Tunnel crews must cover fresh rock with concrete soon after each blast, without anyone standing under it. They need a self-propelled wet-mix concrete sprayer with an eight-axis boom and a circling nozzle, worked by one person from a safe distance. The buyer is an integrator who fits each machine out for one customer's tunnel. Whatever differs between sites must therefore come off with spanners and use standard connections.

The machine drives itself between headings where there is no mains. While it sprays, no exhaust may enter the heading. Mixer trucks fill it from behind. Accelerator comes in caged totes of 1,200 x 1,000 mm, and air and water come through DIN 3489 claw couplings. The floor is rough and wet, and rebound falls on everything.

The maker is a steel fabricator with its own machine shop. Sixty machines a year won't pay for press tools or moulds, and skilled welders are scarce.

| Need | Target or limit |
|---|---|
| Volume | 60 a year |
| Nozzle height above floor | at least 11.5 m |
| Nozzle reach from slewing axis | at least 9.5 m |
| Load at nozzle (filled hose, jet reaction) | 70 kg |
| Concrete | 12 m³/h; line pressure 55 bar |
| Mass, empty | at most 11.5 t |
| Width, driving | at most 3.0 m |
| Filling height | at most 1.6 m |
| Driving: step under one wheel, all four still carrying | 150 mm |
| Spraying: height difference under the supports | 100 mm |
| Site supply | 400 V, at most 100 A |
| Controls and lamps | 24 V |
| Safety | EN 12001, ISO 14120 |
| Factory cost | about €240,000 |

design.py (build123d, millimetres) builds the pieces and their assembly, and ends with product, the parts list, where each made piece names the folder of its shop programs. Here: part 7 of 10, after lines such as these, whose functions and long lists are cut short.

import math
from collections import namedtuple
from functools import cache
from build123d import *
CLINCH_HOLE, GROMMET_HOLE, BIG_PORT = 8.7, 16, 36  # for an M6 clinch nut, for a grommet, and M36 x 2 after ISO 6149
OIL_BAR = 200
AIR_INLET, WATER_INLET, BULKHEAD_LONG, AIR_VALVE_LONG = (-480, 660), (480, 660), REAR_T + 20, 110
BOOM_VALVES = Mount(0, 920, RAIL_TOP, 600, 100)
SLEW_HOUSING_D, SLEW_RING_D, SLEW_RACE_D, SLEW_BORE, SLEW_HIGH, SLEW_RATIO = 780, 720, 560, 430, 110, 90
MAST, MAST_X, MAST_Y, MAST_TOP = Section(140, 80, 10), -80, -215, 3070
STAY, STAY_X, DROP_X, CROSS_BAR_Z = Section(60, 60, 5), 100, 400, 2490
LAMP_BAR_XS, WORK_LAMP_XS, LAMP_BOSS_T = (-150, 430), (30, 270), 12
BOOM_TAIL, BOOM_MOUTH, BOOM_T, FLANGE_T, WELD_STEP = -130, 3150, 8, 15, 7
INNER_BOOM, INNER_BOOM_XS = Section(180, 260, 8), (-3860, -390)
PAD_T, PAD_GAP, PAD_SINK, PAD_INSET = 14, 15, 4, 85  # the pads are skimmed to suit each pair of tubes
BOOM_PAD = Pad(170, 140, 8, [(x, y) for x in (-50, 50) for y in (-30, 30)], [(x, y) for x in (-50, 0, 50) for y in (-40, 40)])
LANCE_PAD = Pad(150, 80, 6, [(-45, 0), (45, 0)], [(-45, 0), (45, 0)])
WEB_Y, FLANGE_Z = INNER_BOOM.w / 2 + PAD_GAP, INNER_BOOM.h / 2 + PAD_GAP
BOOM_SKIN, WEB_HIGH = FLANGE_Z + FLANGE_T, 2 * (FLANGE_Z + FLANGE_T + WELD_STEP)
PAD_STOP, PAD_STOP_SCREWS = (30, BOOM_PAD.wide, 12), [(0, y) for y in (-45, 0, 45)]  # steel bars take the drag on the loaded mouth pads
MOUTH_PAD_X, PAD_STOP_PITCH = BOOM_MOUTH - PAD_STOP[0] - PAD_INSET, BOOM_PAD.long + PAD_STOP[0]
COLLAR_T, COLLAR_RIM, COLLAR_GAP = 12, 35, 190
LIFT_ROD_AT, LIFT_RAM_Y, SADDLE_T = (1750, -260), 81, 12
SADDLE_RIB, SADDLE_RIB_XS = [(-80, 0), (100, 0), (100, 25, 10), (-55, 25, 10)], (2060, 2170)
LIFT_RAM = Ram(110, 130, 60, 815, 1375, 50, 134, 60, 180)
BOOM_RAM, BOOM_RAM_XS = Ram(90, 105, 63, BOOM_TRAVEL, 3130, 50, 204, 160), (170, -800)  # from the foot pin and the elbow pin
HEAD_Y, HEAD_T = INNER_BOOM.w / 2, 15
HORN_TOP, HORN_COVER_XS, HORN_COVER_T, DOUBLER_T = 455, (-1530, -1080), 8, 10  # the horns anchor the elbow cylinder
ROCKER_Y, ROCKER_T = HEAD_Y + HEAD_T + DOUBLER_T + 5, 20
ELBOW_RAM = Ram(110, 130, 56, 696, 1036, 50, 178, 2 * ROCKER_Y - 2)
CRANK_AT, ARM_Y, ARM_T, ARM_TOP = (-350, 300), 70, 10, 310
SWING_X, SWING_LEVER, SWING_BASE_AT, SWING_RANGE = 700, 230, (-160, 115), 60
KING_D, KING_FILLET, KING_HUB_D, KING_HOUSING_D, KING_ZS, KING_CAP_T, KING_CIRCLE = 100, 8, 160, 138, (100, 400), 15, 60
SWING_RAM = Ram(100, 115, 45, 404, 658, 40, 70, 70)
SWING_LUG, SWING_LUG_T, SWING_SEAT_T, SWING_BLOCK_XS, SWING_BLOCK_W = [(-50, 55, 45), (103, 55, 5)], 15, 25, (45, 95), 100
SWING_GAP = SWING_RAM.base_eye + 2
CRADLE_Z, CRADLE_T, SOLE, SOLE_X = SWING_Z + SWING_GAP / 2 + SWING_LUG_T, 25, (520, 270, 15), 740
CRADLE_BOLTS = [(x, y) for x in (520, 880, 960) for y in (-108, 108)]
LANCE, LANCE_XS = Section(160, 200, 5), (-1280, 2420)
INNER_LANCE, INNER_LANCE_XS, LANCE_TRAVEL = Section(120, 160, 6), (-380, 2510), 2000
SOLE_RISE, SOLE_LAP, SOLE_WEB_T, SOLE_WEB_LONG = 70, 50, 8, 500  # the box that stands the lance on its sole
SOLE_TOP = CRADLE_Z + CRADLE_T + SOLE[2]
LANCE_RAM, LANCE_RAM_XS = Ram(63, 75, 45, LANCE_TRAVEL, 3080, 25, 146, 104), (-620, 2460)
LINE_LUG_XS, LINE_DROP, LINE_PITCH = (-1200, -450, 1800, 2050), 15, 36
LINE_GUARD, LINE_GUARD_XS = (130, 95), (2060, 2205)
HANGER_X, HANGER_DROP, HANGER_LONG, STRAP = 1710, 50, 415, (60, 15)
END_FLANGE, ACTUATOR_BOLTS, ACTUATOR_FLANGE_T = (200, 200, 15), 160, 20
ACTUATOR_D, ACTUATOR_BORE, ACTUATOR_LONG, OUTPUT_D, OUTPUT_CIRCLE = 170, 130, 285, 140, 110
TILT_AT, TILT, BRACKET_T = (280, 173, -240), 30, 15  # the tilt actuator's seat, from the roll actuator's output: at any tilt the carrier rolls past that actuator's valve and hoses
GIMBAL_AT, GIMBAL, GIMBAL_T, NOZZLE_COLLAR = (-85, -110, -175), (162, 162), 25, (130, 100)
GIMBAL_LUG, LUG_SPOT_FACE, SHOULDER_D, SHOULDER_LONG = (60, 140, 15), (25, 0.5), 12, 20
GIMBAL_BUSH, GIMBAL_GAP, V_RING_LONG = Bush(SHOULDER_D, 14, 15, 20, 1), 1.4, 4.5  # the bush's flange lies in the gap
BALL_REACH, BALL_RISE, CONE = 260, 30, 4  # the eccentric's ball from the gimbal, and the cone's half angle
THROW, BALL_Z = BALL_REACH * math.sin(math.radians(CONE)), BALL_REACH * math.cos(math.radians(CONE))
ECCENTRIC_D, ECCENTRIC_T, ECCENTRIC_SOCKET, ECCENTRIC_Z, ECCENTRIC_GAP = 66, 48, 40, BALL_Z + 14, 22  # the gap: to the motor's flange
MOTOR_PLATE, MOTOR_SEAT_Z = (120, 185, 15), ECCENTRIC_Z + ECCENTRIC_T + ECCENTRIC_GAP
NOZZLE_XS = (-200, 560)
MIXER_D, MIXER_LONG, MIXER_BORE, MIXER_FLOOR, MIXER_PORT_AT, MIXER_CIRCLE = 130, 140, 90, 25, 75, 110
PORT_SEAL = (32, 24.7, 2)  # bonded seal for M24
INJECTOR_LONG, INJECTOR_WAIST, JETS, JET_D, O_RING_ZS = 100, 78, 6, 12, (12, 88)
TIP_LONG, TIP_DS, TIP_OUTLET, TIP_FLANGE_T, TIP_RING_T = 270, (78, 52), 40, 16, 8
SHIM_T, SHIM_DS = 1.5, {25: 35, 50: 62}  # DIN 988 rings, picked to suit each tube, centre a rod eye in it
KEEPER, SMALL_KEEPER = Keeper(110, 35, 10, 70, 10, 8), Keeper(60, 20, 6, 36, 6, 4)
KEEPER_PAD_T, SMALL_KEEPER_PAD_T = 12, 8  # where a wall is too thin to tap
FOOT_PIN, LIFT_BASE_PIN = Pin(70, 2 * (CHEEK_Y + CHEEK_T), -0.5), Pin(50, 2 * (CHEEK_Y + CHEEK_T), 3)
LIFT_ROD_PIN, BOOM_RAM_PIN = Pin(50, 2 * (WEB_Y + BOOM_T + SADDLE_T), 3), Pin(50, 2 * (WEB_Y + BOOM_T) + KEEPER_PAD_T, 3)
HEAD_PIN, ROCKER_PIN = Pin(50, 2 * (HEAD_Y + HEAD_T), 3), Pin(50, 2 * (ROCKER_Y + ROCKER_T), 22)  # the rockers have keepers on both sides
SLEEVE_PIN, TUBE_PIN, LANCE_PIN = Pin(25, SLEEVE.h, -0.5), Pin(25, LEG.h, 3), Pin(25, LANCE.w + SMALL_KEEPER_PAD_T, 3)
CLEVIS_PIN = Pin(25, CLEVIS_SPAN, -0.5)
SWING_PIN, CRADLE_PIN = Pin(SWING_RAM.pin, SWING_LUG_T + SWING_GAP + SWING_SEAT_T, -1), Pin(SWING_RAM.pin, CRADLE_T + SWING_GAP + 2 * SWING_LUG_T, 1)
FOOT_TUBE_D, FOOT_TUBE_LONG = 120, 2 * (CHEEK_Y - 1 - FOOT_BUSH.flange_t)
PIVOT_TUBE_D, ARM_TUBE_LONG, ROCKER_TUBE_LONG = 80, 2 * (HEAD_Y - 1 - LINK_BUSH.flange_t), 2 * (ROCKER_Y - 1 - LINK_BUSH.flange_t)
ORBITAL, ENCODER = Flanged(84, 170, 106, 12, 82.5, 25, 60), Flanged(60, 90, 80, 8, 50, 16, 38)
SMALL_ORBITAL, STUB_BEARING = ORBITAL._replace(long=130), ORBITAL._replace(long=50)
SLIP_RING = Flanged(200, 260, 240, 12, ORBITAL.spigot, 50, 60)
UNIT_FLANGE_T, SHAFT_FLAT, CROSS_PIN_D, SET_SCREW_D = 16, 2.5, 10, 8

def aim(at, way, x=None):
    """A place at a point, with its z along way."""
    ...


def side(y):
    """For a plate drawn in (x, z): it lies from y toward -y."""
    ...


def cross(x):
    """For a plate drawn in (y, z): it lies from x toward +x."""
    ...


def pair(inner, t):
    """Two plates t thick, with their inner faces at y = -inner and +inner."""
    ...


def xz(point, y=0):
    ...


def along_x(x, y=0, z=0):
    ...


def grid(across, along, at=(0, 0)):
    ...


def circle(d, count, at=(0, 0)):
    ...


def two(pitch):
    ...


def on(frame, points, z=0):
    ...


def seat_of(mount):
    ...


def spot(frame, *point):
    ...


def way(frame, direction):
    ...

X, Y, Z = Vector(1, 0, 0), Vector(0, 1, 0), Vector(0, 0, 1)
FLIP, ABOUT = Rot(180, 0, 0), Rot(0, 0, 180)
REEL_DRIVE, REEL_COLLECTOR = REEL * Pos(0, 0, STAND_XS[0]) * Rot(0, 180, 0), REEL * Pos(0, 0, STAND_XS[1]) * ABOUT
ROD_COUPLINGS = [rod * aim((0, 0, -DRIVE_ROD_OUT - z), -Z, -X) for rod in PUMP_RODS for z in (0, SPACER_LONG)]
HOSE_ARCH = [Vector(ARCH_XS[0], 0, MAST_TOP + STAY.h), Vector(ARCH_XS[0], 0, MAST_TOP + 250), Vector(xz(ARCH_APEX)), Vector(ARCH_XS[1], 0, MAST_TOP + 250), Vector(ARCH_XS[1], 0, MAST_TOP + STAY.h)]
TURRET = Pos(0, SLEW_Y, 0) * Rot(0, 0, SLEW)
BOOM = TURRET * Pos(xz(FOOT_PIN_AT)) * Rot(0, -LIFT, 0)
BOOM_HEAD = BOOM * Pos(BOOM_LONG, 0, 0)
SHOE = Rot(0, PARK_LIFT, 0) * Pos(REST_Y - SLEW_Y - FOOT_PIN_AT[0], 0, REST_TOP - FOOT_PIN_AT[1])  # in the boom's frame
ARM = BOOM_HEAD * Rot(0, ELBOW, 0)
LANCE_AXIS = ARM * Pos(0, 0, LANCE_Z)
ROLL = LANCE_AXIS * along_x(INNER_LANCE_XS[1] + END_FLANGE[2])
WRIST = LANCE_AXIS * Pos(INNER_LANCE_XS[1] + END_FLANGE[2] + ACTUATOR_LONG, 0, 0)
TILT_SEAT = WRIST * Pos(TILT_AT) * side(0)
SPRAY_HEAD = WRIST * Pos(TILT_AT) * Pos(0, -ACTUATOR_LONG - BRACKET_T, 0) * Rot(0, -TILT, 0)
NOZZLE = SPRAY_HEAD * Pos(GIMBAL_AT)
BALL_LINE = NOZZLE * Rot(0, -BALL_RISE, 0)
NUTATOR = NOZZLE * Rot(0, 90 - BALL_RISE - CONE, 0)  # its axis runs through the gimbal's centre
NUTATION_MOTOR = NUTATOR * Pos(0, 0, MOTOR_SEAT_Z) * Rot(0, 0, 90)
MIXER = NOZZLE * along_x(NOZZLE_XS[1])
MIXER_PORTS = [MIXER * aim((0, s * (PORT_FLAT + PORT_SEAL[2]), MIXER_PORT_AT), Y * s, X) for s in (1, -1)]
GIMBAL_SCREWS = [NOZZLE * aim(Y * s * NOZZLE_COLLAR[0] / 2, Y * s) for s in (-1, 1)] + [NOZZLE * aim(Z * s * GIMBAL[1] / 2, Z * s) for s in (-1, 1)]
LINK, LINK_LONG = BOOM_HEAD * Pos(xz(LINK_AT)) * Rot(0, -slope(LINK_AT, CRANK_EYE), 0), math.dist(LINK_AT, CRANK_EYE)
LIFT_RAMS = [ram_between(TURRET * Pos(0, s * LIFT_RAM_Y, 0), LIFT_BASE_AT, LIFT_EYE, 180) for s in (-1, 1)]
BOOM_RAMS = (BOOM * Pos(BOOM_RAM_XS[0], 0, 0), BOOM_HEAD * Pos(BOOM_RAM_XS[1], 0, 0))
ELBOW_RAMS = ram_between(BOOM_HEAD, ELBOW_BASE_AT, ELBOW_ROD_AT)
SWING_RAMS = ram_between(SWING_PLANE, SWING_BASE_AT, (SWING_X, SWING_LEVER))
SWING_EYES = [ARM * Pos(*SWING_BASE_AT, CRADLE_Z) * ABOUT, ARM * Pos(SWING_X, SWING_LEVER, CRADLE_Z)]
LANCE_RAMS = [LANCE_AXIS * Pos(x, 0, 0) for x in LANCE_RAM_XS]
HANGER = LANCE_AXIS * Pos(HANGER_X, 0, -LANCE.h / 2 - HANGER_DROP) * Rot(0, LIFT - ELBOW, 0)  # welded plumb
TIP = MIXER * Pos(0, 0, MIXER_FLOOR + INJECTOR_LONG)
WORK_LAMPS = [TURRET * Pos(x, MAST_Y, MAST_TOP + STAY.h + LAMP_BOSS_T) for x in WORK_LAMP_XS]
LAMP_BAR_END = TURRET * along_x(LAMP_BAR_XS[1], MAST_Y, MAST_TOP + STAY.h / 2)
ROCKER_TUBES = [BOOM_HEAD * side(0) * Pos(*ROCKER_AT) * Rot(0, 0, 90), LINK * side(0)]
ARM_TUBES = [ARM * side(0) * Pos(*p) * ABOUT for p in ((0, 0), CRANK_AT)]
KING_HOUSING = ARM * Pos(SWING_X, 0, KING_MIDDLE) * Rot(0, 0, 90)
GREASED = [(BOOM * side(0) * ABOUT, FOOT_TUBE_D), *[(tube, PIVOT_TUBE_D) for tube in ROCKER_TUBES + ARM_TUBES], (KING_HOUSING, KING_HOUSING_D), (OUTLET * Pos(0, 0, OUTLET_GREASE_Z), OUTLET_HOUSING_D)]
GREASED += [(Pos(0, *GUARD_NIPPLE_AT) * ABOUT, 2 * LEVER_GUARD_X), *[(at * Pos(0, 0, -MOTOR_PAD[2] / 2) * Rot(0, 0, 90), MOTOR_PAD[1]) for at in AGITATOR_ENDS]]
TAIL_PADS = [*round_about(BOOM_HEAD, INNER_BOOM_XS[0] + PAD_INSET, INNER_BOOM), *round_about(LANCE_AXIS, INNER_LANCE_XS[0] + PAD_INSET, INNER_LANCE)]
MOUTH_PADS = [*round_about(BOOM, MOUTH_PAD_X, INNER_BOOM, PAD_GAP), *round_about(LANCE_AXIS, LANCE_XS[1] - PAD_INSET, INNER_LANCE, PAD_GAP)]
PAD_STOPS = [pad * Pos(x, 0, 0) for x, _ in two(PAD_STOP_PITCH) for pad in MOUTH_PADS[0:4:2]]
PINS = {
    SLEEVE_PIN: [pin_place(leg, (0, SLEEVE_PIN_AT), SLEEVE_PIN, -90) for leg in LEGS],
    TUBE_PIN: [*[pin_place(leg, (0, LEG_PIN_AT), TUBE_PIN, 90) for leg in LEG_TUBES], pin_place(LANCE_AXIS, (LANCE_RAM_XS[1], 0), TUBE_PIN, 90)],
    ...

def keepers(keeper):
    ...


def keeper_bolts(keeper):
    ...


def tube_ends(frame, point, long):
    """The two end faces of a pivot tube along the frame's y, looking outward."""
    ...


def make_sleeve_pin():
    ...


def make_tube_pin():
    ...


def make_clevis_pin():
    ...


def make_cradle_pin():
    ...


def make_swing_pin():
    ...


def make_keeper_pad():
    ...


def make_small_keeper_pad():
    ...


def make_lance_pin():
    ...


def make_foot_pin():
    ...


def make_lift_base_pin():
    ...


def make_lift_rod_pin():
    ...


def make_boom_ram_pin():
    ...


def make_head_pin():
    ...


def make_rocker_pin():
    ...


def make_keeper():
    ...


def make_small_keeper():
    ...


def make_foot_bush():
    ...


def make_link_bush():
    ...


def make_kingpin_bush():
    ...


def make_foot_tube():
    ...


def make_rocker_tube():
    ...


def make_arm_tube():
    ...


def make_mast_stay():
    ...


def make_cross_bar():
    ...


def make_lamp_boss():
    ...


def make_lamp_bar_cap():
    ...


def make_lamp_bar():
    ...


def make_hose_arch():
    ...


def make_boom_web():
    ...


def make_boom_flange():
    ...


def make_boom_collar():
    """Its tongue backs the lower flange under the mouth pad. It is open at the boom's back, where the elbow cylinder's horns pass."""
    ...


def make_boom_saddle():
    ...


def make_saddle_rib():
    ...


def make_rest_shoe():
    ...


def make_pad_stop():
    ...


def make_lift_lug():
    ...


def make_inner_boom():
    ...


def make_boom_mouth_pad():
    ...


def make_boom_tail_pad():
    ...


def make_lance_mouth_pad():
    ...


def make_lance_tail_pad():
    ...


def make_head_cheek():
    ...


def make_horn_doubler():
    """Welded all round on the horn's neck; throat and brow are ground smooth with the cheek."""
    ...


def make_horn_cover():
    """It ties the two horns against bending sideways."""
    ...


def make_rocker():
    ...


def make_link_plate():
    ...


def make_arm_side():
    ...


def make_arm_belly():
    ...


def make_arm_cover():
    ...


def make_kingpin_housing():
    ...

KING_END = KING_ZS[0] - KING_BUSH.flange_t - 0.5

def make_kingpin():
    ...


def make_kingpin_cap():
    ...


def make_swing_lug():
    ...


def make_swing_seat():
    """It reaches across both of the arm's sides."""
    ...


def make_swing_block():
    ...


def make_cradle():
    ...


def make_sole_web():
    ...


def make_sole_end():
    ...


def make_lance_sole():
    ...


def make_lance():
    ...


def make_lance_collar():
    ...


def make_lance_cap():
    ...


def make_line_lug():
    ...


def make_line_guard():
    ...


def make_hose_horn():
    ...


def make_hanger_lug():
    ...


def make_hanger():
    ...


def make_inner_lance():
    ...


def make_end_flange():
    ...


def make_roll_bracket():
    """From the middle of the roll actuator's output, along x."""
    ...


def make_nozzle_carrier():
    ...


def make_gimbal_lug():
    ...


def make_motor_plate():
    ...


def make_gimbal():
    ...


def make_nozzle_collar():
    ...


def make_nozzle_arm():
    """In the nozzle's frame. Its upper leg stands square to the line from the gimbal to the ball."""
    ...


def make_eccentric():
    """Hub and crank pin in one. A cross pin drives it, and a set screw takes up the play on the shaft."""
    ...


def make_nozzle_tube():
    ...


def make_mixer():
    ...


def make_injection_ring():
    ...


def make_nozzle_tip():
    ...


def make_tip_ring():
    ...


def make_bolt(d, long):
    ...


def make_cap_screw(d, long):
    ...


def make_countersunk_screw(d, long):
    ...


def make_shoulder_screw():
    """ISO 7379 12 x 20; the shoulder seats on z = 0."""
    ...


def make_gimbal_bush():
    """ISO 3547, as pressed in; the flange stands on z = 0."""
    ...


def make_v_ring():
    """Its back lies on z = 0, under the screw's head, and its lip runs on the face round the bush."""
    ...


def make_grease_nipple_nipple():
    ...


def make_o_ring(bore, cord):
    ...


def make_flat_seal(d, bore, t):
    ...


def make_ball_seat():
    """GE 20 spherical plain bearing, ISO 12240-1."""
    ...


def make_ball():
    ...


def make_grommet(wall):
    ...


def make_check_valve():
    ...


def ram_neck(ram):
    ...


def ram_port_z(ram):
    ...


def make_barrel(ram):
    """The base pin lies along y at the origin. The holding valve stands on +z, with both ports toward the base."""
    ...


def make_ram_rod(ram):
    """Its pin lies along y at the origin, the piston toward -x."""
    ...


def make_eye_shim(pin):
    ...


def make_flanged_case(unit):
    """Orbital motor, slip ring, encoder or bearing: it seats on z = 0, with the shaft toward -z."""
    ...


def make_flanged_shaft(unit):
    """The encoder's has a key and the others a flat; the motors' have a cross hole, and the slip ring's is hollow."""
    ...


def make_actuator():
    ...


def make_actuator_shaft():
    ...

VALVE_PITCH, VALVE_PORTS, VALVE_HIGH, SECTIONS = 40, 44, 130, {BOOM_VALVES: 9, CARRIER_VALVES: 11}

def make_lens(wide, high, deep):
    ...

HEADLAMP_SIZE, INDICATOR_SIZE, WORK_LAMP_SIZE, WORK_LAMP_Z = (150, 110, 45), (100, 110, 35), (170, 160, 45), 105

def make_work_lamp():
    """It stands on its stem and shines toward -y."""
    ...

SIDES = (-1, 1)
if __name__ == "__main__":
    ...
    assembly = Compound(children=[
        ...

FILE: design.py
        TURRET * along_x(MAST_X + MAST.w / 2, MAST_Y, CROSS_BAR_Z) * make_cross_bar(),  # Cross bar-1
        *[TURRET * Pos(x, MAST_Y, CROSS_BAR_Z + STAY.h / 2) * make_mast_stay() for x in (STAY_X, DROP_X)],  # Mast stay
        TURRET * along_x(LAMP_BAR_XS[0], MAST_Y, MAST_TOP + STAY.h / 2) * make_lamp_bar(),  # Lamp bar-1
        LAMP_BAR_END * make_lamp_bar_cap(),  # Lamp bar cap-1
        TURRET * Pos(HOSE_ARCH[0] + Y * MAST_Y) * make_hose_arch(),  # Hose arch-1
        *[at * Pos(0, 0, -LAMP_BOSS_T) * make_lamp_boss() for at in WORK_LAMPS],  # Lamp boss
        *[at * make_work_lamp() for at in WORK_LAMPS],  # Work lamp
        *[at * side(0) * Pos(0, WORK_LAMP_Z) * make_lens(*WORK_LAMP_SIZE) for at in WORK_LAMPS],  # Work lamp lens
        # boom
        *[BOOM * at * make_boom_web() for at in pair(WEB_Y, BOOM_T)],  # Boom web
        *[BOOM * Pos(0, 0, z) * make_boom_flange() for z in (-BOOM_SKIN, FLANGE_Z)],  # Boom flange
        BOOM * side(0) * ABOUT * make_foot_tube(),  # Foot tube-1
        *[at * make_foot_bush() for at in tube_ends(BOOM, (0, 0), FOOT_TUBE_LONG)],  # Foot bush
        *[BOOM * along_x(MOUTH_PAD_X + x) * make_boom_collar() for x in (-PAD_INSET, PAD_INSET - COLLAR_T)],  # Boom collar
        *[BOOM * at * make_boom_saddle() for at in pair(WEB_Y + BOOM_T, SADDLE_T)],  # Boom saddle
        *[BOOM * aim((x + s * COLLAR_T / 2, s * (WEB_Y + BOOM_T + SADDLE_T), 0), -X * s, Z) * make_saddle_rib() for s in SIDES for x in SADDLE_RIB_XS],  # Saddle rib
        BOOM * SHOE * make_rest_shoe(),  # Rest shoe-1
        *[BOOM * at * make_lift_lug() for at in pair(LIFT_RAM_Y - LIFT_RAM.rod_eye / 2 - 1 - SADDLE_T, SADDLE_T)],  # Lift lug
        *[at * make_barrel(LIFT_RAM) for at, _ in LIFT_RAMS],  # Lift cylinder
        *[at * make_ram_rod(LIFT_RAM) for _, at in LIFT_RAMS],  # Lift cylinder rod
        BOOM_HEAD * along_x(INNER_BOOM_XS[0]) * make_inner_boom(),  # Inner boom-1
        BOOM_RAMS[0] * make_barrel(BOOM_RAM),  # Boom cylinder-1
        BOOM_RAMS[1] * make_ram_rod(BOOM_RAM),  # Boom cylinder rod-1
        *[BOOM_RAMS[1] * at * make_eye_shim(BOOM_RAM.pin) for at in pair(BOOM_RAM.rod_eye / 2, SHIM_T)],  # Big eye shim
        *[at * make_boom_tail_pad() for at in TAIL_PADS[:4]],  # Boom tail pad
        *[at * make_lance_tail_pad() for at in TAIL_PADS[4:]],  # Lance tail pad
        *[at * make_countersunk_screw(8, 20) for pad in TAIL_PADS[:4] for at in on(pad, BOOM_PAD.sunk, PAD_T - PAD_SINK - 0.04)],  # Boom pad screw
        *[at * make_countersunk_screw(6, 16) for pad in TAIL_PADS[4:] for at in on(pad, LANCE_PAD.sunk, PAD_T - PAD_SINK - 0.03)],  # Lance pad screw
        *[at * make_boom_mouth_pad() for at in MOUTH_PADS[:4]],  # Boom mouth pad
        *[at * make_lance_mouth_pad() for at in MOUTH_PADS[4:]],  # Lance mouth pad
        *[at * make_bolt(6, 25) for pad in MOUTH_PADS[0:4:2] for at in on(pad, BOOM_PAD.tapped, FLANGE_T)],  # Flange pad bolt
        *[at * make_bolt(6, 20) for pad in MOUTH_PADS[1:4:2] for at in on(pad, BOOM_PAD.tapped, BOOM_T)],  # Bolt M6x20
        *[at * make_bolt(6, 16) for pad in MOUTH_PADS[4:] for at in on(pad, LANCE_PAD.tapped, LANCE.wall)],  # Bolt M6x16
        *[at * make_pad_stop() for at in PAD_STOPS],  # Pad stop
        *[at * make_bolt(10, 25) for stop in PAD_STOPS for at in on(stop, PAD_STOP_SCREWS, FLANGE_T)],  # Bolt M10x25
        # elbow
        *[BOOM_HEAD * at * make_head_cheek() for at in pair(HEAD_Y, HEAD_T)],  # Head cheek
        *[BOOM_HEAD * at * make_horn_doubler() for at in pair(HEAD_Y + HEAD_T, DOUBLER_T)],  # Horn doubler
        BOOM_HEAD * Pos(0, 0, HORN_TOP) * make_horn_cover(),  # Horn cover-1
        *[at * make_rocker_tube() for at in ROCKER_TUBES],  # Rocker tube
        *[BOOM_HEAD * at * make_rocker() for at in pair(ROCKER_Y, ROCKER_T)],  # Rocker
        *[LINK * at * make_link_plate() for at in pair(HEAD_Y, HEAD_T)],  # Link plate
        ELBOW_RAMS[0] * make_barrel(ELBOW_RAM),  # Elbow cylinder-1
        ELBOW_RAMS[1] * make_ram_rod(ELBOW_RAM),  # Elbow cylinder rod-1
        *[ARM * at * make_arm_side() for at in pair(ARM_Y, ARM_T)],  # Arm side
        *[at * make_arm_tube() for at in ARM_TUBES],  # Arm tube
        *[tube * turn * Pos(0, 0, long / 2) * make_link_bush() for tubes, long in ((ROCKER_TUBES, ROCKER_TUBE_LONG), (ARM_TUBES, ARM_TUBE_LONG)) for tube in tubes for turn in (Rot(), FLIP)],  # Link bush
        *[at * along_x(d / 2) * make_grease_nipple_nipple() for at, d in GREASED],  # Grease nipple
        ARM * make_arm_belly(),  # Arm belly-1
        ARM * Pos(0, 0, ARM_TOP) * make_arm_cover(),  # Arm cover-1
        # lance swing
        KING_HOUSING * make_kingpin_housing(),  # Kingpin housing-1
        *[ARM * Pos(SWING_X, 0, z) * turn * make_kingpin_bush() for z, turn in zip(KING_ZS, (FLIP, Rot()))],  # Kingpin bush
        ARM * Pos(SWING_X, 0, 0) * make_kingpin(),  # Kingpin-1
        ARM * Pos(SWING_X, 0, KING_END - KING_CAP_T) * make_kingpin_cap(),  # Kingpin cap-1
        *[at * FLIP * make_bolt(12, 35) for at in on(ARM, circle(KING_CIRCLE, 3, (SWING_X, 0)), KING_END - KING_CAP_T)],  # Bolt M12x35
        ARM * Pos(0, 0, CRADLE_Z) * make_cradle(),  # Cradle-1
        *[at * Pos(0, 0, -z) * make_swing_lug() for at, z in ((SWING_EYES[0], 0), (SWING_EYES[1], 0), (SWING_EYES[1], SWING_LUG_T + SWING_GAP))],  # Swing lug
        *[at * Pos(0, 0, -SWING_LUG_T - SWING_GAP) * make_swing_block() for at in SWING_EYES],  # Swing block
        SWING_EYES[0] * Pos(0, 0, -SWING_LUG_T - SWING_GAP) * make_swing_seat(),  # Swing seat-1
        SWING_RAMS[0] * make_barrel(SWING_RAM),  # Swing cylinder-1
        SWING_RAMS[1] * make_ram_rod(SWING_RAM),  # Swing cylinder rod-1
        # lance
        ARM * Pos(0, 0, CRADLE_Z + CRADLE_T) * make_lance_sole(),  # Lance sole-1
        *[ARM * Pos(SOLE_X, 0, SOLE_TOP) * at * make_sole_web() for at in pair(LANCE.w / 2, SOLE_WEB_T)],  # Sole web
        *[ARM * Pos(SOLE_X, 0, SOLE_TOP) * turn * cross(SOLE_WEB_LONG / 2 - 2 * SOLE_WEB_T) * make_sole_end() for turn in (Rot(), ABOUT)],  # Sole end
        *[at * make_bolt(16, 40) for at in on(ARM, CRADLE_BOLTS, SOLE_TOP)],  # Cradle bolt
        LANCE_AXIS * along_x(LANCE_XS[0]) * make_lance(),  # Lance-1
        *[LANCE_AXIS * along_x(LANCE_XS[1] - COLLAR_T - x) * make_lance_collar() for x in (COLLAR_GAP, 8)],  # Lance collar
        LANCE_AXIS * along_x(LANCE_XS[0] - BOOM_T) * make_lance_cap(),  # Lance cap-1
        *[LANCE_AXIS * along_x(x, 0, -LANCE.h / 2) * make_line_lug() for x in LINE_LUG_XS],  # Line lug
        *[LANCE_AXIS * along_x(x, y, -LANCE.h / 2 - LINE_DROP) * make_grommet(BOOM_T) for x in LINE_LUG_XS for y, _ in two(LINE_PITCH)],  # Line grommet
        LANCE_AXIS * Pos(HANGER_X, 0, -LANCE.h / 2) * side(HEAD_T) * make_hanger_lug(),  # Hanger lug-1
        HANGER * side(0) * make_hanger(),  # Hanger-1
        LANCE_AXIS * along_x(INNER_LANCE_XS[0]) * make_inner_lance(),  # Inner lance-1
        LANCE_AXIS * along_x(INNER_LANCE_XS[1]) * make_end_flange(),  # End flange-1
        LANCE_AXIS * Pos(INNER_LANCE_XS[1], 0, 0) * side(-INNER_LANCE.w / 2) * make_hose_horn(),  # Hose horn-1
        LANCE_AXIS * along_x(LINE_GUARD_XS[0], 0, -LANCE.h / 2) * make_line_guard(),  # Line guard-1
        LANCE_RAMS[0] * make_barrel(LANCE_RAM),  # Lance cylinder-1
        LANCE_RAMS[1] * make_ram_rod(LANCE_RAM),  # Lance cylinder rod-1
        # spray head
        *[at * make_actuator() for at in (ROLL, TILT_SEAT)],  # Rotary actuator
        *[at * make_actuator_shaft() for at in (ROLL, TILT_SEAT)],  # Actuator shaft
        *[at * make_bolt(12, 35) for seat in (ROLL, TILT_SEAT) for at in on(seat, grid(ACTUATOR_BOLTS, ACTUATOR_BOLTS), ACTUATOR_FLANGE_T)],  # Bolt M12x35
        *[at * make_bolt(12, 30) for seat in (ROLL, TILT_SEAT) for at in on(seat, circle(OUTPUT_CIRCLE, 6), ACTUATOR_LONG + BRACKET_T)],  # Bolt M12x30
        WRIST * make_roll_bracket(),  # Roll bracket-1
        SPRAY_HEAD * side(BRACKET_T) * make_nozzle_carrier(),  # Nozzle carrier-1
        *[NOZZLE * turn * Pos(0, 0, GIMBAL[1] / 2 + GIMBAL_GAP) * make_gimbal_lug() for turn in (Rot(0, 180, 0), Rot())],  # Gimbal lug
        NUTATOR * Pos(0, 0, MOTOR_SEAT_Z - MOTOR_PLATE[2]) * make_motor_plate(),  # Motor plate-1
        NUTATION_MOTOR * make_flanged_case(SMALL_ORBITAL),  # Nutation motor-1
        NUTATION_MOTOR * make_flanged_shaft(SMALL_ORBITAL),  # Nutation motor shaft-1
        *[at * make_cap_screw(12, 30) for at in on(NUTATION_MOTOR, two(SMALL_ORBITAL.pitch), UNIT_FLANGE_T)],  # Motor screw
        NUTATOR * Pos(0, 0, ECCENTRIC_Z) * ABOUT * make_eccentric(),  # Eccentric-1
        NOZZLE * along_x(0) * make_gimbal(),  # Gimbal-1
        *[at * make_shoulder_screw() for at in GIMBAL_SCREWS],  # Shoulder screw
        *[at * Pos(0, 0, GIMBAL_GAP) * FLIP * make_gimbal_bush() for at in GIMBAL_SCREWS],  # Gimbal bush
        *[at * Pos(0, 0, SHOULDER_LONG) * make_v_ring() for at in GIMBAL_SCREWS],  # Gimbal seal
        NOZZLE * along_x(NOZZLE_XS[0]) * make_nozzle_tube(),  # Nozzle tube-1
        NOZZLE * along_x(0) * make_nozzle_collar(),  # Nozzle collar-1
        NOZZLE * make_nozzle_arm(),  # Nozzle arm-1
        BALL_LINE * along_x(BALL_REACH) * make_ball_seat(),  # Ball seat-1
        NUTATOR * Pos(THROW, 0, BALL_Z) * make_ball(),  # Ball-1
        MIXER * make_mixer(),  # Mixer-1
        MIXER * Pos(0, 0, MIXER_FLOOR) * make_injection_ring(),  # Injection ring-1
        MIXER * Pos(0, 0, MIXER_FLOOR + O_RING_ZS[0]) * make_o_ring(81, 3),  # Inner O ring-1
        MIXER * Pos(0, 0, MIXER_FLOOR + O_RING_ZS[1]) * make_o_ring(85, 3),  # Outer O ring-1
        *[at * FLIP * make_flat_seal(*PORT_SEAL) for at in MIXER_PORTS],  # Port seal
        *[at * make_check_valve() for at in MIXER_PORTS],  # Check valve
        TIP * make_nozzle_tip(),  # Nozzle tip-1
        TIP * Pos(0, 0, TIP_FLANGE_T) * make_tip_ring(),  # Tip ring-1
        *[at * make_bolt(8, 20) for at in on(TIP, circle(MIXER_CIRCLE, 4), TIP_FLANGE_T + TIP_RING_T)],  # Bolt M8x20
        # pins and their keepers
        *[at * make_sleeve_pin() for at in PINS[SLEEVE_PIN]],  # Sleeve pin
        *[at * make_tube_pin() for at in PINS[TUBE_PIN]],  # Tube pin
        *[at * make_clevis_pin() for at in PINS[CLEVIS_PIN]],  # Clevis pin
        PINS[CRADLE_PIN][0] * make_cradle_pin(),  # Cradle pin-1
        PINS[SWING_PIN][0] * make_swing_pin(),  # Swing pin-1
        PINS[BOOM_RAM_PIN][0] * Pos(0, 0, -KEEPER_PAD_T) * make_keeper_pad(),  # Keeper pad-1
        PINS[LANCE_PIN][0] * Pos(0, 0, -SMALL_KEEPER_PAD_T) * make_small_keeper_pad(),  # Small keeper pad-1
        PINS[LANCE_PIN][0] * make_lance_pin(),  # Lance pin-1
        PINS[FOOT_PIN][0] * make_foot_pin(),  # Foot pin-1
        PINS[LIFT_BASE_PIN][0] * make_lift_base_pin(),  # Lift base pin-1
        PINS[LIFT_ROD_PIN][0] * make_lift_rod_pin(),  # Lift rod pin-1
        PINS[BOOM_RAM_PIN][0] * make_boom_ram_pin(),  # Boom ram pin-1
        *[at * make_head_pin() for at in PINS[HEAD_PIN]],  # Head pin
        *[at * make_rocker_pin() for at in PINS[ROCKER_PIN]],  # Rocker pin
        *[at * make_small_keeper() for at in keepers(SMALL_KEEPER)],  # Small keeper
        *[at * make_bolt(6, 12) for at in keeper_bolts(SMALL_KEEPER)],  # Bolt M6x12
        *[at * make_keeper() for at in keepers(KEEPER)],  # Keeper
        *[at * make_bolt(10, 20) for at in keeper_bolts(KEEPER)],  # Bolt M10x20
    ])

    def made(folder, material, finish, **more):
        return {"folder": folder, "material": material, "finish": finish, **more}

    def bought(name, kg, finish, threads=(), material="steel"):
        return {"bought": name, "material": material, "finish": finish, "grams": round(kg * 1000, 2), "threads": list(threads)}

    def thread(d, start, end, male=False, pitch=None):
        return {"male": male, "d": d, "pitch": pitch or {3: 0.5, 6: 1, 8: 1.25, 10: 1.5, 12: 1.75, 16: 2, 20: 2.5, 24: 3, 36: 2}[d], "from": start, "to": end}

    def cylinder(name, ram, finish, valve="holding valve"):
        """The two parts of a bought cylinder; they weigh what their steel does."""
        sold_as = f"hydraulic cylinder {ram.bore}/{ram.rod} x {ram.stroke} with {valve}, eye ends for {ram.pin} mm pins, {OIL_BAR} bar"
        return {name: bought(sold_as, make_barrel(ram).volume * 7.85e-6, finish), f"{name} rod": bought(sold_as, make_ram_rod(ram).volume * 7.85e-6, "chrome", material="steel, hard chromed")}

    def each(name, first, last):
        return [f"{name}-{k}" for k in range(first, last + 1)]

    def hinge(name, base, moves, frame, axis, limits=None, at=(0, 0, 0)):
        return {"name": name, "type": "hinge", "on": base, "moves": moves, "at": spot(frame, *at), "axis": way(frame, axis), **({"range": limits} if limits else {})}

    def slide(name, base, moves, frame, axis, limits):
        return {**hinge(name, base, moves, frame, axis, limits), "type": "slide"}

    def loop(a, b, frame, axis=Y):
        return {"between": [a, b], "at": spot(frame, 0, 0, 0), "axis": way(frame, axis)}

    def ram_joints(name, base, places, ram):
        out = (places[1].position - places[0].position).length - ram.closed
        return [hinge(f"{name} base", base, f"{name} barrel", places[0], Y), slide(f"{name} stroke", f"{name} barrel", f"{name} rod", places[1], X, [-out, ram.stroke - out])]

    def drive(joint, fixed, moving, rated, peak, speed, brake=True):
        return {"joint": joint, "by": [fixed, moving], "rated": rated, "peak": peak, "speed": speed, "brake": brake}

    def put(copies, direction, travel, frame=Location()):
        return {"put": copies, "from": way(frame, direction), "travel": travel}

    def thread_in(copies, moves, frame=Location()):
        return {"put": copies, "path": [way(frame, move) for move in moves]}

    def shimmed(name, k, shims, travel, eye):
        """The shims are stuck to the rod eye with grease, and go into the tube with the cylinder."""
        steps = [{"put": [f"{name}-{k}", f"{name} rod-{k}"]}, put(shims[:1], -Y, 20, eye), put(shims[1:], Y, 20, eye)]
        return [{"group": f"{name.lower()} {k}", "steps": steps}, put([f"@{name.lower()} {k}"], -X, travel, eye)]

    def coupled(half, k, bolt, frame, travel=70):
        """The steps that close coupling k of its kind; bolt is the number of its first bolt and nut."""
        return [
            put([f"{half}-{2 * k - 1}"], Y, travel, frame),
            put([f"{half}-{2 * k}"], -Y, travel, frame),
            put(each("Coupling bolt", bolt, bolt + 1), Y, travel + 40, frame),
            put(each("Coupling nut", bolt, bolt + 1), -Y, travel, frame),
        ]

    def clamp_closed(half, k, bolt, frame):
        """The steps that close hose clamp k of its kind; bolt is the number of its first bolt."""
        return [put([f"{half}-{2 * k - 1}"], Z, 30, frame), put([f"{half}-{2 * k}"], Z, 30, frame), put(each("Clamp bolt", bolt, bolt + 1), Z, 140, frame)]

    def pivoted(k):
        return [put([f"{name}-{k}"], Z, 60, GIMBAL_SCREWS[k - 1]) for name in ("Gimbal seal", "Shoulder screw")]

    def rod_coupled(k):
        """From above, as in the water box: the lower half is laid on the rod and rolled under it."""
        return [
            {"put": [f"Rod coupling half-{2 * k}"], "turn": {"at": spot(ROD_COUPLINGS[k - 1], 0, 0, 0), "axis": (0, 1, 0), "angle": 180}, "from": (0, 0, 1), "travel": 150},
            put([f"Rod coupling half-{2 * k - 1}"], Z, 150),
            put(each("Coupling bolt", 15 + 2 * k, 16 + 2 * k), Z, 170),
            *[thread_in([nut], [-Z * 35, Y * (35 if k % 2 else -35), Z * 200]) for nut in each("Coupling nut", 15 + 2 * k, 16 + 2 * k)],
        ]

    S355, S235, C45, CRMO, BRONZE, ACETAL = "structural steel S355", "mild steel S235", "steel C45", "alloy steel 42CrMo4", "phosphor bronze", "acetal (POM)"
    ORANGE, BROWN, BLACK, GREY, SAND = "#dd8a0c paint", "#5c4026 paint", "#26262a paint", "#55595e paint", "#cf9f6a paint"
    AXLE = "steering drive axle 10 t, on trunnions or feet, bevel gearbox 3.5:1 and planetary hubs 6:1, wet disc brakes, steering cylinder 70/40"
    TRAVEL = "variable hydraulic travel motor 160 to 30 cm3 with brake valve, transfer gearbox 2:1 and spring-applied parking brake"
    SLEWING = f"slewing drive {SLEW_RING_D}, four-point ball ring with self-locking worm gearbox {SLEW_RATIO}:1"
    ORBITAL_MOTOR, SMALL_MOTOR = "hydraulic orbital motor 200 cm3, 400 Nm, SAE A flange", "hydraulic orbital motor 50 cm3, 80 Nm, SAE A flange"
    SPLINED_MOTOR, ANGLE_SENSOR = f"{ORBITAL_MOTOR}, splined shaft", "multi-turn absolute encoder 24 V 1 W, RS-485, keyed 16 mm shaft"
    ACTUATOR = "hydraulic helical rotary actuator 1650 Nm, 360 degrees, with holding valve"
    WHEEL, TOTE_NAME = "wheel 340/80-18, 16-ply mining tyre for 4000 kg at 20 km/h, on an 11 x 18 rim", "caged tote 1040 L"
    STOP = "emergency stop station 68 x 68, 2 NC, on an M12 stem"
    HEADLIGHT, FLASHER, FLOODLIGHT = "LED headlamp 24 V 30 W", "LED indicator lamp 24 V 5 W", "LED work lamp 24 V 50 W"
    COLLECTOR, STUB = "enclosed slip ring 4 x 100 A, 400 V, and 2 pilot rings, 200 x 260, with bearing and hollow 50 mm shaft", "sealed flange bearing with 25 mm stub shaft"
    STEM = [thread(12, (0, 0, 0), (0, 0, -10), male=True)]
    LANCE_DRAWN_OUT = dict.fromkeys(["Inner lance-1", "End flange-1", "Hose horn-1", "Lance cylinder-1", "Lance cylinder rod-1", "Tube pin-5", "Small keeper-9", *each("Bolt M6x12", 55, 56), *each("Lance tail pad", 1, 4), *each("Lance pad screw", 1, 8)], way(ARM, X * 300))
    CLINCHED = {
        "Engine hood-1": each("Clinch nut", 1, 6),
        "Motor hood-1": each("Clinch nut", 7, 12) + each("Clinch nut", 13, 16),
        "Cabinet-1": each("Clinch nut", 18, 36) + each("Clinch nut", 39, 42),
        "Cabinet lip-1": ["Clinch nut-37"],
        "Cabinet lip-2": ["Clinch nut-38"],
        "Cabinet lid-1": ["Clinch nut-17"],
    }
    CORNERS = ("front right", "front left", "rear left", "rear right")
    AXLE_BODIES = {"front": "front axle", "rear": "carrier"}
    BULKHEAD = [thread(BIG_PORT, (0, 0, 0), (0, 0, -BULKHEAD_LONG), male=True)]

    # MAG fillet welds: each piece, and what it is welded to
    WELDS = {
        "Bearer-1": ["Right rail-1"],
        "Bearer-2": ["Right rail-1"],
        "Bearer-3": ["Right rail-1"],
        "Left rail-1": each("Bearer", 1, 3),
        "Pump bearer-1": ["Right rail-1", "Left rail-1"],
        "Deck bearer-1": ["Right rail-1", "Left rail-1"],
        "Deck bearer-2": ["Right rail-1", "Left rail-1"],
        "Axle seat-1": ["Right rail-1"],
        "Axle seat-2": ["Left rail-1"],
        "Axle stop-1": ["Right rail-1"],
        "Axle stop-2": ["Left rail-1"],
        "Pivot beam-1": ["Right rail-1", "Left rail-1"],
        "Pivot beam-2": ["Right rail-1", "Left rail-1"],
        "Pivot seat-1": ["Pivot beam-1"],
        "Pivot seat-2": ["Pivot beam-2"],
        "Gearbox seat-1": ["Bearer-2"],
        "Right sill-1": each("Bearer", 1, 3),
        "Left sill-1": each("Bearer", 1, 3),
        "Sill cap-1": ["Right sill-1"],
        "Sill cap-2": ["Left sill-1"],
        "Sill cap-3": ["Right sill-1"],
        "Sill cap-4": ["Left sill-1"],
        "Front plate-1": ["Right rail-1", "Left rail-1"],
        "Rear plate-1": ["Right rail-1", "Left rail-1"],
        "Pedestal side-1": ["Right rail-1", "Front plate-1"],
        "Pedestal side-2": ["Left rail-1", "Front plate-1"],
        "Pedestal back-1": ["Right rail-1", "Left rail-1", *each("Pedestal side", 1, 2)],
        "Deck rib-1": ["Front plate-1", "Pedestal back-1"],
        "Deck rib-2": ["Front plate-1", "Pedestal back-1"],
        "Cross rib-1": each("Deck rib", 1, 2),
        "Leg sleeve-1": ["Front plate-1"],
        "Leg sleeve-2": ["Front plate-1"],
        "Leg sleeve-3": ["Rear plate-1"],
        "Leg sleeve-4": ["Rear plate-1"],
        "Nose-1": ["Front plate-1"],
        "Turret deck-1": ["Front plate-1", *each("Pedestal side", 1, 2), "Pedestal back-1", *each("Deck rib", 1, 2), "Cross rib-1", "Nose-1"],
        "Engine floor-1": each("Bearer", 1, 3),
        "Motor floor-1": each("Bearer", 1, 3),
        "Centre floor-1": ["Right rail-1", "Left rail-1"],
        "Wing back-1": ["Right rail-1", "Right sill-1"],
        "Wing back-2": ["Left rail-1", "Left sill-1"],
        "Wing gable-1": ["Wing back-1"],
        "Wing gable-2": ["Wing back-2"],
        "Wing skirt-1": ["Right sill-1", "Front plate-1", "Wing back-1"],
        "Wing skirt-2": ["Left sill-1", "Front plate-1", "Wing back-2"],
        "Wing-1": ["Front plate-1", "Wing skirt-1"],
        "Wing-2": ["Front plate-1", "Wing skirt-2"],
        "Seam strap-1": ["Wing skirt-1"],
        "Seam strap-2": ["Wing skirt-2"],
        "Mudguard front-1": ["Right rail-1", "Right sill-1"],
        "Mudguard front-2": ["Left rail-1", "Left sill-1"],
        "Mudguard rear-1": ["Right rail-1"],
        "Mudguard rear-2": ["Left rail-1"],
        "Mudguard lip-1": ["Right sill-1", "Mudguard front-1", "Mudguard rear-1"],
        "Mudguard lip-2": ["Left sill-1", "Mudguard front-2", "Mudguard rear-2"],
        "Rear deck-1": [*each("Deck bearer", 1, 2), *each("Mudguard front", 1, 2), *each("Mudguard rear", 1, 2), *each("Mudguard lip", 1, 2)],
        "Right guard cheek-1": ["Right rail-1", "Rear plate-1"],
        "Left guard cheek-1": ["Left rail-1", "Rear plate-1"],
        "Clamp pad-1": ["Wing-1"],
        "Clamp pad-2": ["Mudguard lip-1", "Rear deck-1"],
        "Clamp pad-3": ["Wing-1"],
        "Clamp pad-4": ["Clamp pad-1"],
        "Pipe stay-1": ["Leg sleeve-4"],
        "Clamp pad-5": ["Pipe stay-1"],
        "Lashing eye-1": ["Wing-1"],
        "Grab rail-1": ["Turret deck-1"],
        "Guide post-1": ["Rear plate-1"],
        "Cable guide-1": ["Guide post-1"],
        "Guide mouth-1": ["Cable guide-1"],
        "Guide mouth-2": ["Cable guide-1"],
        "Driver floor-1": ["Left rail-1", "Motor floor-1"],
        "Console-1": ["Wing back-2"],
        "Deck post-1": ["Turret deck-1"],
        "Rail post-1": ["Left rail-1"],
        "Wing post-1": ["Wing-2"],
        "Floor post-1": ["Motor floor-1"],
        "Roof rail-1": ["Deck post-1", "Rail post-1"],
        "Roof rail-2": ["Wing post-1", "Floor post-1"],
        "Roof bar-1": ["Deck post-1", "Wing post-1", *each("Roof rail", 1, 2)],
        "Roof bar-2": ["Rail post-1", "Floor post-1", *each("Roof rail", 1, 2)],
        "Roof gusset-1": ["Deck post-1", "Roof bar-1"],
        "Roof gusset-2": ["Wing post-1", "Roof bar-1"],
        "Roof gusset-3": ["Rail post-1", "Roof bar-2"],
        "Roof gusset-4": ["Floor post-1", "Roof bar-2"],
        "Roof-1": [*each("Roof rail", 1, 2), *each("Roof bar", 1, 2)],
        "Rest post-1": ["Centre floor-1"],
        "Rest post-2": ["Centre floor-1"],
        "Rest bar-1": each("Rest post", 1, 2),
        "Eye stalk-1": ["Front plate-1"],
        "Hose eye-1": ["Eye stalk-1"],
        "Foot-1": ["Leg-1"],
        "Foot-2": ["Leg-2"],
        "Foot-3": ["Leg-3"],
        "Foot-4": ["Leg-4"],
        "Hopper side-1": ["Hopper wall-1"],
        "Hopper side-2": ["Hopper wall-1", "Hopper side-1"],
        "Hopper end-1": each("Hopper side", 1, 2),
        "Shaft housing-1": ["Hopper wall-1"],
        "Dump ring-1": each("Hopper side", 1, 2),
        "Motor pad-1": ["Hopper side-1"],
        "Motor pad-2": ["Hopper side-2"],
        "Cylinder seat-1": ["Hopper wall-1"],
        "Clevis pad-1": ["Hopper wall-1"],
        "Clevis lug-2": ["Clevis pad-1"],
        "Clevis block-1": ["Clevis lug-2"],
        "Clevis lug-1": ["Clevis block-1"],
        "Cylinder seat-2": ["Water box rear-1"],
        "Water box-1": ["Water box rear-1"],
        **{sleeve: ["Water box rear-1"] for sleeve in each("Tie sleeve", 1, 6)},
        "Water box front-1": ["Water box-1", *each("Tie sleeve", 1, 6)],
        "Drain boss-2": ["Water box-1"],
        "S tube seat-1": ["S tube-1"],
        "S tube journal-1": ["S tube-1"],
        "S tube arm-1": ["S tube seat-1"],
        "S tube arm-2": ["S tube seat-1", "S tube arm-1"],
        "S tube shaft-1": each("S tube arm", 1, 2),
        "Outlet housing-1": ["Outlet cover-1"],
        "Outlet stub-1": ["Outlet housing-1"],
        "S tube lever-1": ["S tube hub-1"],
        "S tube lever-2": ["S tube hub-1"],
        "Paddle-1": ["Agitator shaft-1"],
        "Paddle-2": ["Agitator shaft-1"],
        "Paddle-3": ["Agitator shaft-1"],
        "Paddle-4": ["Agitator shaft-1"],
        "Tank rear wall-1": ["Tank base-1"],
        "Tank front wall-1": ["Tank base-1", "Tank rear wall-1"],
        "Suction stub-1": ["Tank rear wall-1"],
        "Suction stub-2": ["Tank rear wall-1"],
        "Tank baffle-1": ["Tank base-1", "Tank front wall-1"],
        "Drain boss-1": ["Tank base-1"],
        "Tank lid-1": ["Tank rear wall-1", "Tank front wall-1"],
        "Centre lug-1": ["Turret base-1"],
        "Turret cheek-1": ["Turret base-1"],
        "Turret cheek-2": ["Turret base-1"],
        "Turret web-1": ["Turret base-1", *each("Turret cheek", 1, 2)],
        "Turret gusset-1": ["Turret base-1", "Turret cheek-1"],
        "Turret gusset-2": ["Turret base-1", "Turret cheek-1"],
        "Turret gusset-3": ["Turret base-1", "Turret cheek-2"],
        "Turret gusset-4": ["Turret base-1", "Turret cheek-2"],
        "Turret gusset-5": ["Turret base-1", "Turret cheek-2"],
        "Mast-1": ["Turret base-1", "Turret cheek-1"],
        "Cross bar-1": ["Mast-1"],
        "Mast stay-1": ["Cross bar-1"],
        "Mast stay-2": ["Cross bar-1"],
        "Lamp bar-1": ["Mast-1", *each("Mast stay", 1, 2)],
        "Lamp bar cap-1": ["Mast stay-2", "Lamp bar-1"],
        "Lamp boss-1": ["Lamp bar-1"],
        "Lamp boss-2": ["Lamp bar-1"],
        "Hose arch-1": ["Lamp bar-1"],
        "Eye stalk-2": ["Cross bar-1"],
        "Hose eye-2": ["Eye stalk-2"],
        "Boom web-1": ["Boom flange-1"],
        "Boom web-2": ["Boom flange-1"],
        "Boom flange-2": each("Boom web", 1, 2),
        "Foot tube-1": each("Boom web", 1, 2),
        "Keeper pad-1": ["Boom web-2"],
        "Lift lug-1": ["Boom flange-1"],
        "Lift lug-2": ["Boom flange-1"],
        "Boom saddle-1": ["Boom web-1"],
        "Boom saddle-2": ["Boom web-2"],
        "Rest shoe-1": each("Boom saddle", 1, 2),
        "Saddle rib-1": ["Boom saddle-1"],
        "Saddle rib-2": ["Boom saddle-1"],
        "Saddle rib-3": ["Boom saddle-2"],
        "Saddle rib-4": ["Boom saddle-2"],
        "Boom collar-1": [*each("Boom web", 1, 2), "Boom flange-1"],
        "Boom collar-2": [*each("Boom web", 1, 2), "Boom flange-1"],
        "Hose bracket-1": ["Boom web-1"],
        "Clamp pad-6": ["Boom web-2"],
        "Head cheek-1": ["Inner boom-1"],
        "Head cheek-2": ["Inner boom-1"],
        "Rocker tube-1": each("Head cheek", 1, 2),
        "Horn doubler-1": ["Head cheek-1"],
        "Horn doubler-2": ["Head cheek-2"],
        "Horn cover-1": each("Head cheek", 1, 2),
        "Clamp pad-7": ["Horn cover-1"],
        "Eye stalk-3": ["Horn doubler-1"],
        "Hose eye-3": ["Eye stalk-3"],
        "Eye stalk-4": ["Horn doubler-1"],
        "Hose eye-4": ["Eye stalk-4"],
        "Arm tube-1": ["Arm side-1"],
        "Arm tube-2": ["Arm side-1"],
        "Arm side-2": each("Arm tube", 1, 2),
        "Arm belly-1": each("Arm side", 1, 2),
        "Arm cover-1": [*each("Arm side", 1, 2), "Arm belly-1"],
        "Kingpin housing-1": ["Arm belly-1", "Arm cover-1"],
        "Swing seat-1": ["Arm cover-1"],
        "Swing block-1": ["Swing seat-1"],
        "Swing lug-1": ["Swing block-1"],
        "Kingpin-1": ["Cradle-1"],
        "Swing lug-2": ["Cradle-1"],
        "Swing block-2": ["Swing lug-2"],
        "Swing lug-3": ["Swing block-2"],
        "Link plate-1": ["Rocker tube-2"],
        "Link plate-2": ["Rocker tube-2"],
        "Sole end-1": ["Lance-1"],
        "Sole end-2": ["Lance-1"],
        "Sole web-1": ["Lance-1", *each("Sole end", 1, 2)],
        "Sole web-2": ["Lance-1", *each("Sole end", 1, 2)],
        "Lance sole-1": [*each("Sole end", 1, 2), *each("Sole web", 1, 2)],
        "Small keeper pad-1": ["Lance-1"],
        "Lance collar-1": ["Lance-1"],
        "Lance collar-2": ["Lance-1"],
        "Lance cap-1": ["Lance-1"],
        "Line lug-1": ["Lance-1"],
        "Line lug-2": ["Lance-1"],
        "Line lug-3": ["Lance-1"],
        "Line lug-4": ["Lance-1"],
        "Line guard-1": ["Lance-1"],
        "Hanger lug-1": ["Lance-1"],
        "Hanger-1": ["Hanger lug-1"],
        "Hose eye-5": ["Hanger-1"],
        "Sleeve bracket-1": ["Lance-1"],
        "End flange-1": ["Inner lance-1"],
        "Hose horn-1": ["End flange-1"],
        "Gimbal lug-1": ["Nozzle carrier-1"],
        "Gimbal lug-2": ["Nozzle carrier-1"],
        "Motor plate-1": ["Nozzle carrier-1"],
        "Nozzle collar-1": ["Nozzle tube-1"],
        "Nozzle arm-1": ["Nozzle tube-1"],
        "Mixer-1": ["Nozzle tube-1"],
        "Pipe collar-7": ["Nozzle tube-1"],
        "Hood end-1": ["Engine hood-1"],
        "Hood grille-1": ["Engine hood-1"],
        "Engine hood wall-1": ["Engine hood-1", "Hood end-1", "Hood grille-1"],
        "Hood lip-1": ["Engine hood-1"],
        "Louvre cheek-1": ["Engine hood-1"],
        "Louvre cheek-2": ["Engine hood-1"],
        "Louvre slat-1": each("Louvre cheek", 1, 2),
        "Louvre slat-2": each("Louvre cheek", 1, 2),
        "Louvre slat-3": each("Louvre cheek", 1, 2),
        "Louvre slat-4": each("Louvre cheek", 1, 2),
        "Louvre slat-5": each("Louvre cheek", 1, 2),
        "Louvre slat-6": each("Louvre cheek", 1, 2),
        "Air cowl-1": ["Engine hood-1"],
        "Cowl front-1": ["Engine hood-1", "Air cowl-1"],
        "Motor hood end-1": ["Motor hood-1"],
        "Hood grille-2": ["Motor hood-1"],
        "Motor hood wall-1": ["Motor hood-1", "Motor hood end-1", "Hood grille-2"],
        "Reel disc-1": ["Reel drum-1"],
        "Reel disc-2": ["Reel drum-1"],
        "Reel shaft-1": each("Reel disc", 1, 2),
        "Reel spoke-1": ["Reel disc-1"],
        "Reel spoke-2": ["Reel disc-1"],
        "Reel spoke-3": ["Reel disc-1"],
        "Reel spoke-4": ["Reel disc-1"],
        "Reel spoke-5": ["Reel disc-1"],
        "Reel spoke-6": ["Reel disc-1"],
        "Reel spoke-7": ["Reel disc-2"],
        "Reel spoke-8": ["Reel disc-2"],
        "Reel spoke-9": ["Reel disc-2"],
        "Reel spoke-10": ["Reel disc-2"],
        "Reel spoke-11": ["Reel disc-2"],
        "Reel spoke-12": ["Reel disc-2"],
        "Reel ring-1": each("Reel spoke", 1, 6),
        "Reel ring-2": each("Reel spoke", 7, 12),
        "Cabinet-1": ["Cabinet base-1"],
        "Cabinet roof-1": ["Cabinet-1"],
        "Cabinet lip-1": ["Cabinet-1", "Cabinet base-1"],
        "Cabinet lip-2": ["Cabinet-1", "Cabinet roof-1"],
        "Pipe collar-3": ["Side pipe-1"],
        "Pipe collar-4": ["Side pipe-1"],
        "Pipe collar-1": ["Rear pipe-1"],
        "Pipe collar-2": ["Rear pipe-1"],
        "Pipe collar-5": ["Front pipe-1"],
        "Pipe collar-6": ["Front pipe-1"],
    }

    def via(body, frame, *points):
        return [(body, Vector(spot(frame, *p))) for p in points]

    def by(*points):
        return via("carrier", Location(), *points)

    def aloft(body, *points):
        return via(body, TURRET, *points)

    def port(frame, point, outward, body="carrier", lead=30):
        """A line's end, and the straight by which it leaves."""
        return via(body, frame, point, Vector(point) + outward * lead)

    def ports(frame, point, outward, across=X, body="carrier"):
        return [port(frame, Vector(point) + across * 11 * s, outward, body) for s in SIDES]

    def ram_ports(body, frame, ram, *onward):
        """A cylinder's two lines, on through points (x, z) of its own frame."""
        return [via(body, frame, *[xz(p, 11 * s) for p in ((ram_neck(ram) + 2, ram_port_z(ram)), *onward)]) for s in SIDES]

    def motor_ports(frame, unit=ORBITAL, body="carrier"):
        return ports(frame, (0, unit.body / 2 + 8, 0.75 * unit.long), Y, body=body)

    def collector(x, lead):
        return port(REEL_COLLECTOR, (x, SLIP_RING.body / 2 + 8, 0.75 * SLIP_RING.long), Y, lead=lead)

    def valve(bank, k):
        """The two lines of a section: up, over the solenoid, and down through the floor."""
        x, drop = (k - (SECTIONS[bank] - 1) / 2) * VALVE_PITCH, 140 if bank is BOOM_VALVES else 160
        return [via("carrier", seat_of(bank), *[(x, y, z) for y, z in ((s * VALVE_PORTS / 2, VALVE_HIGH), (s * VALVE_PORTS / 2, 195 - 10 * s), (drop - 11 * s, 195 - 10 * s), (drop - 11 * s, -50))]) for s in SIDES]
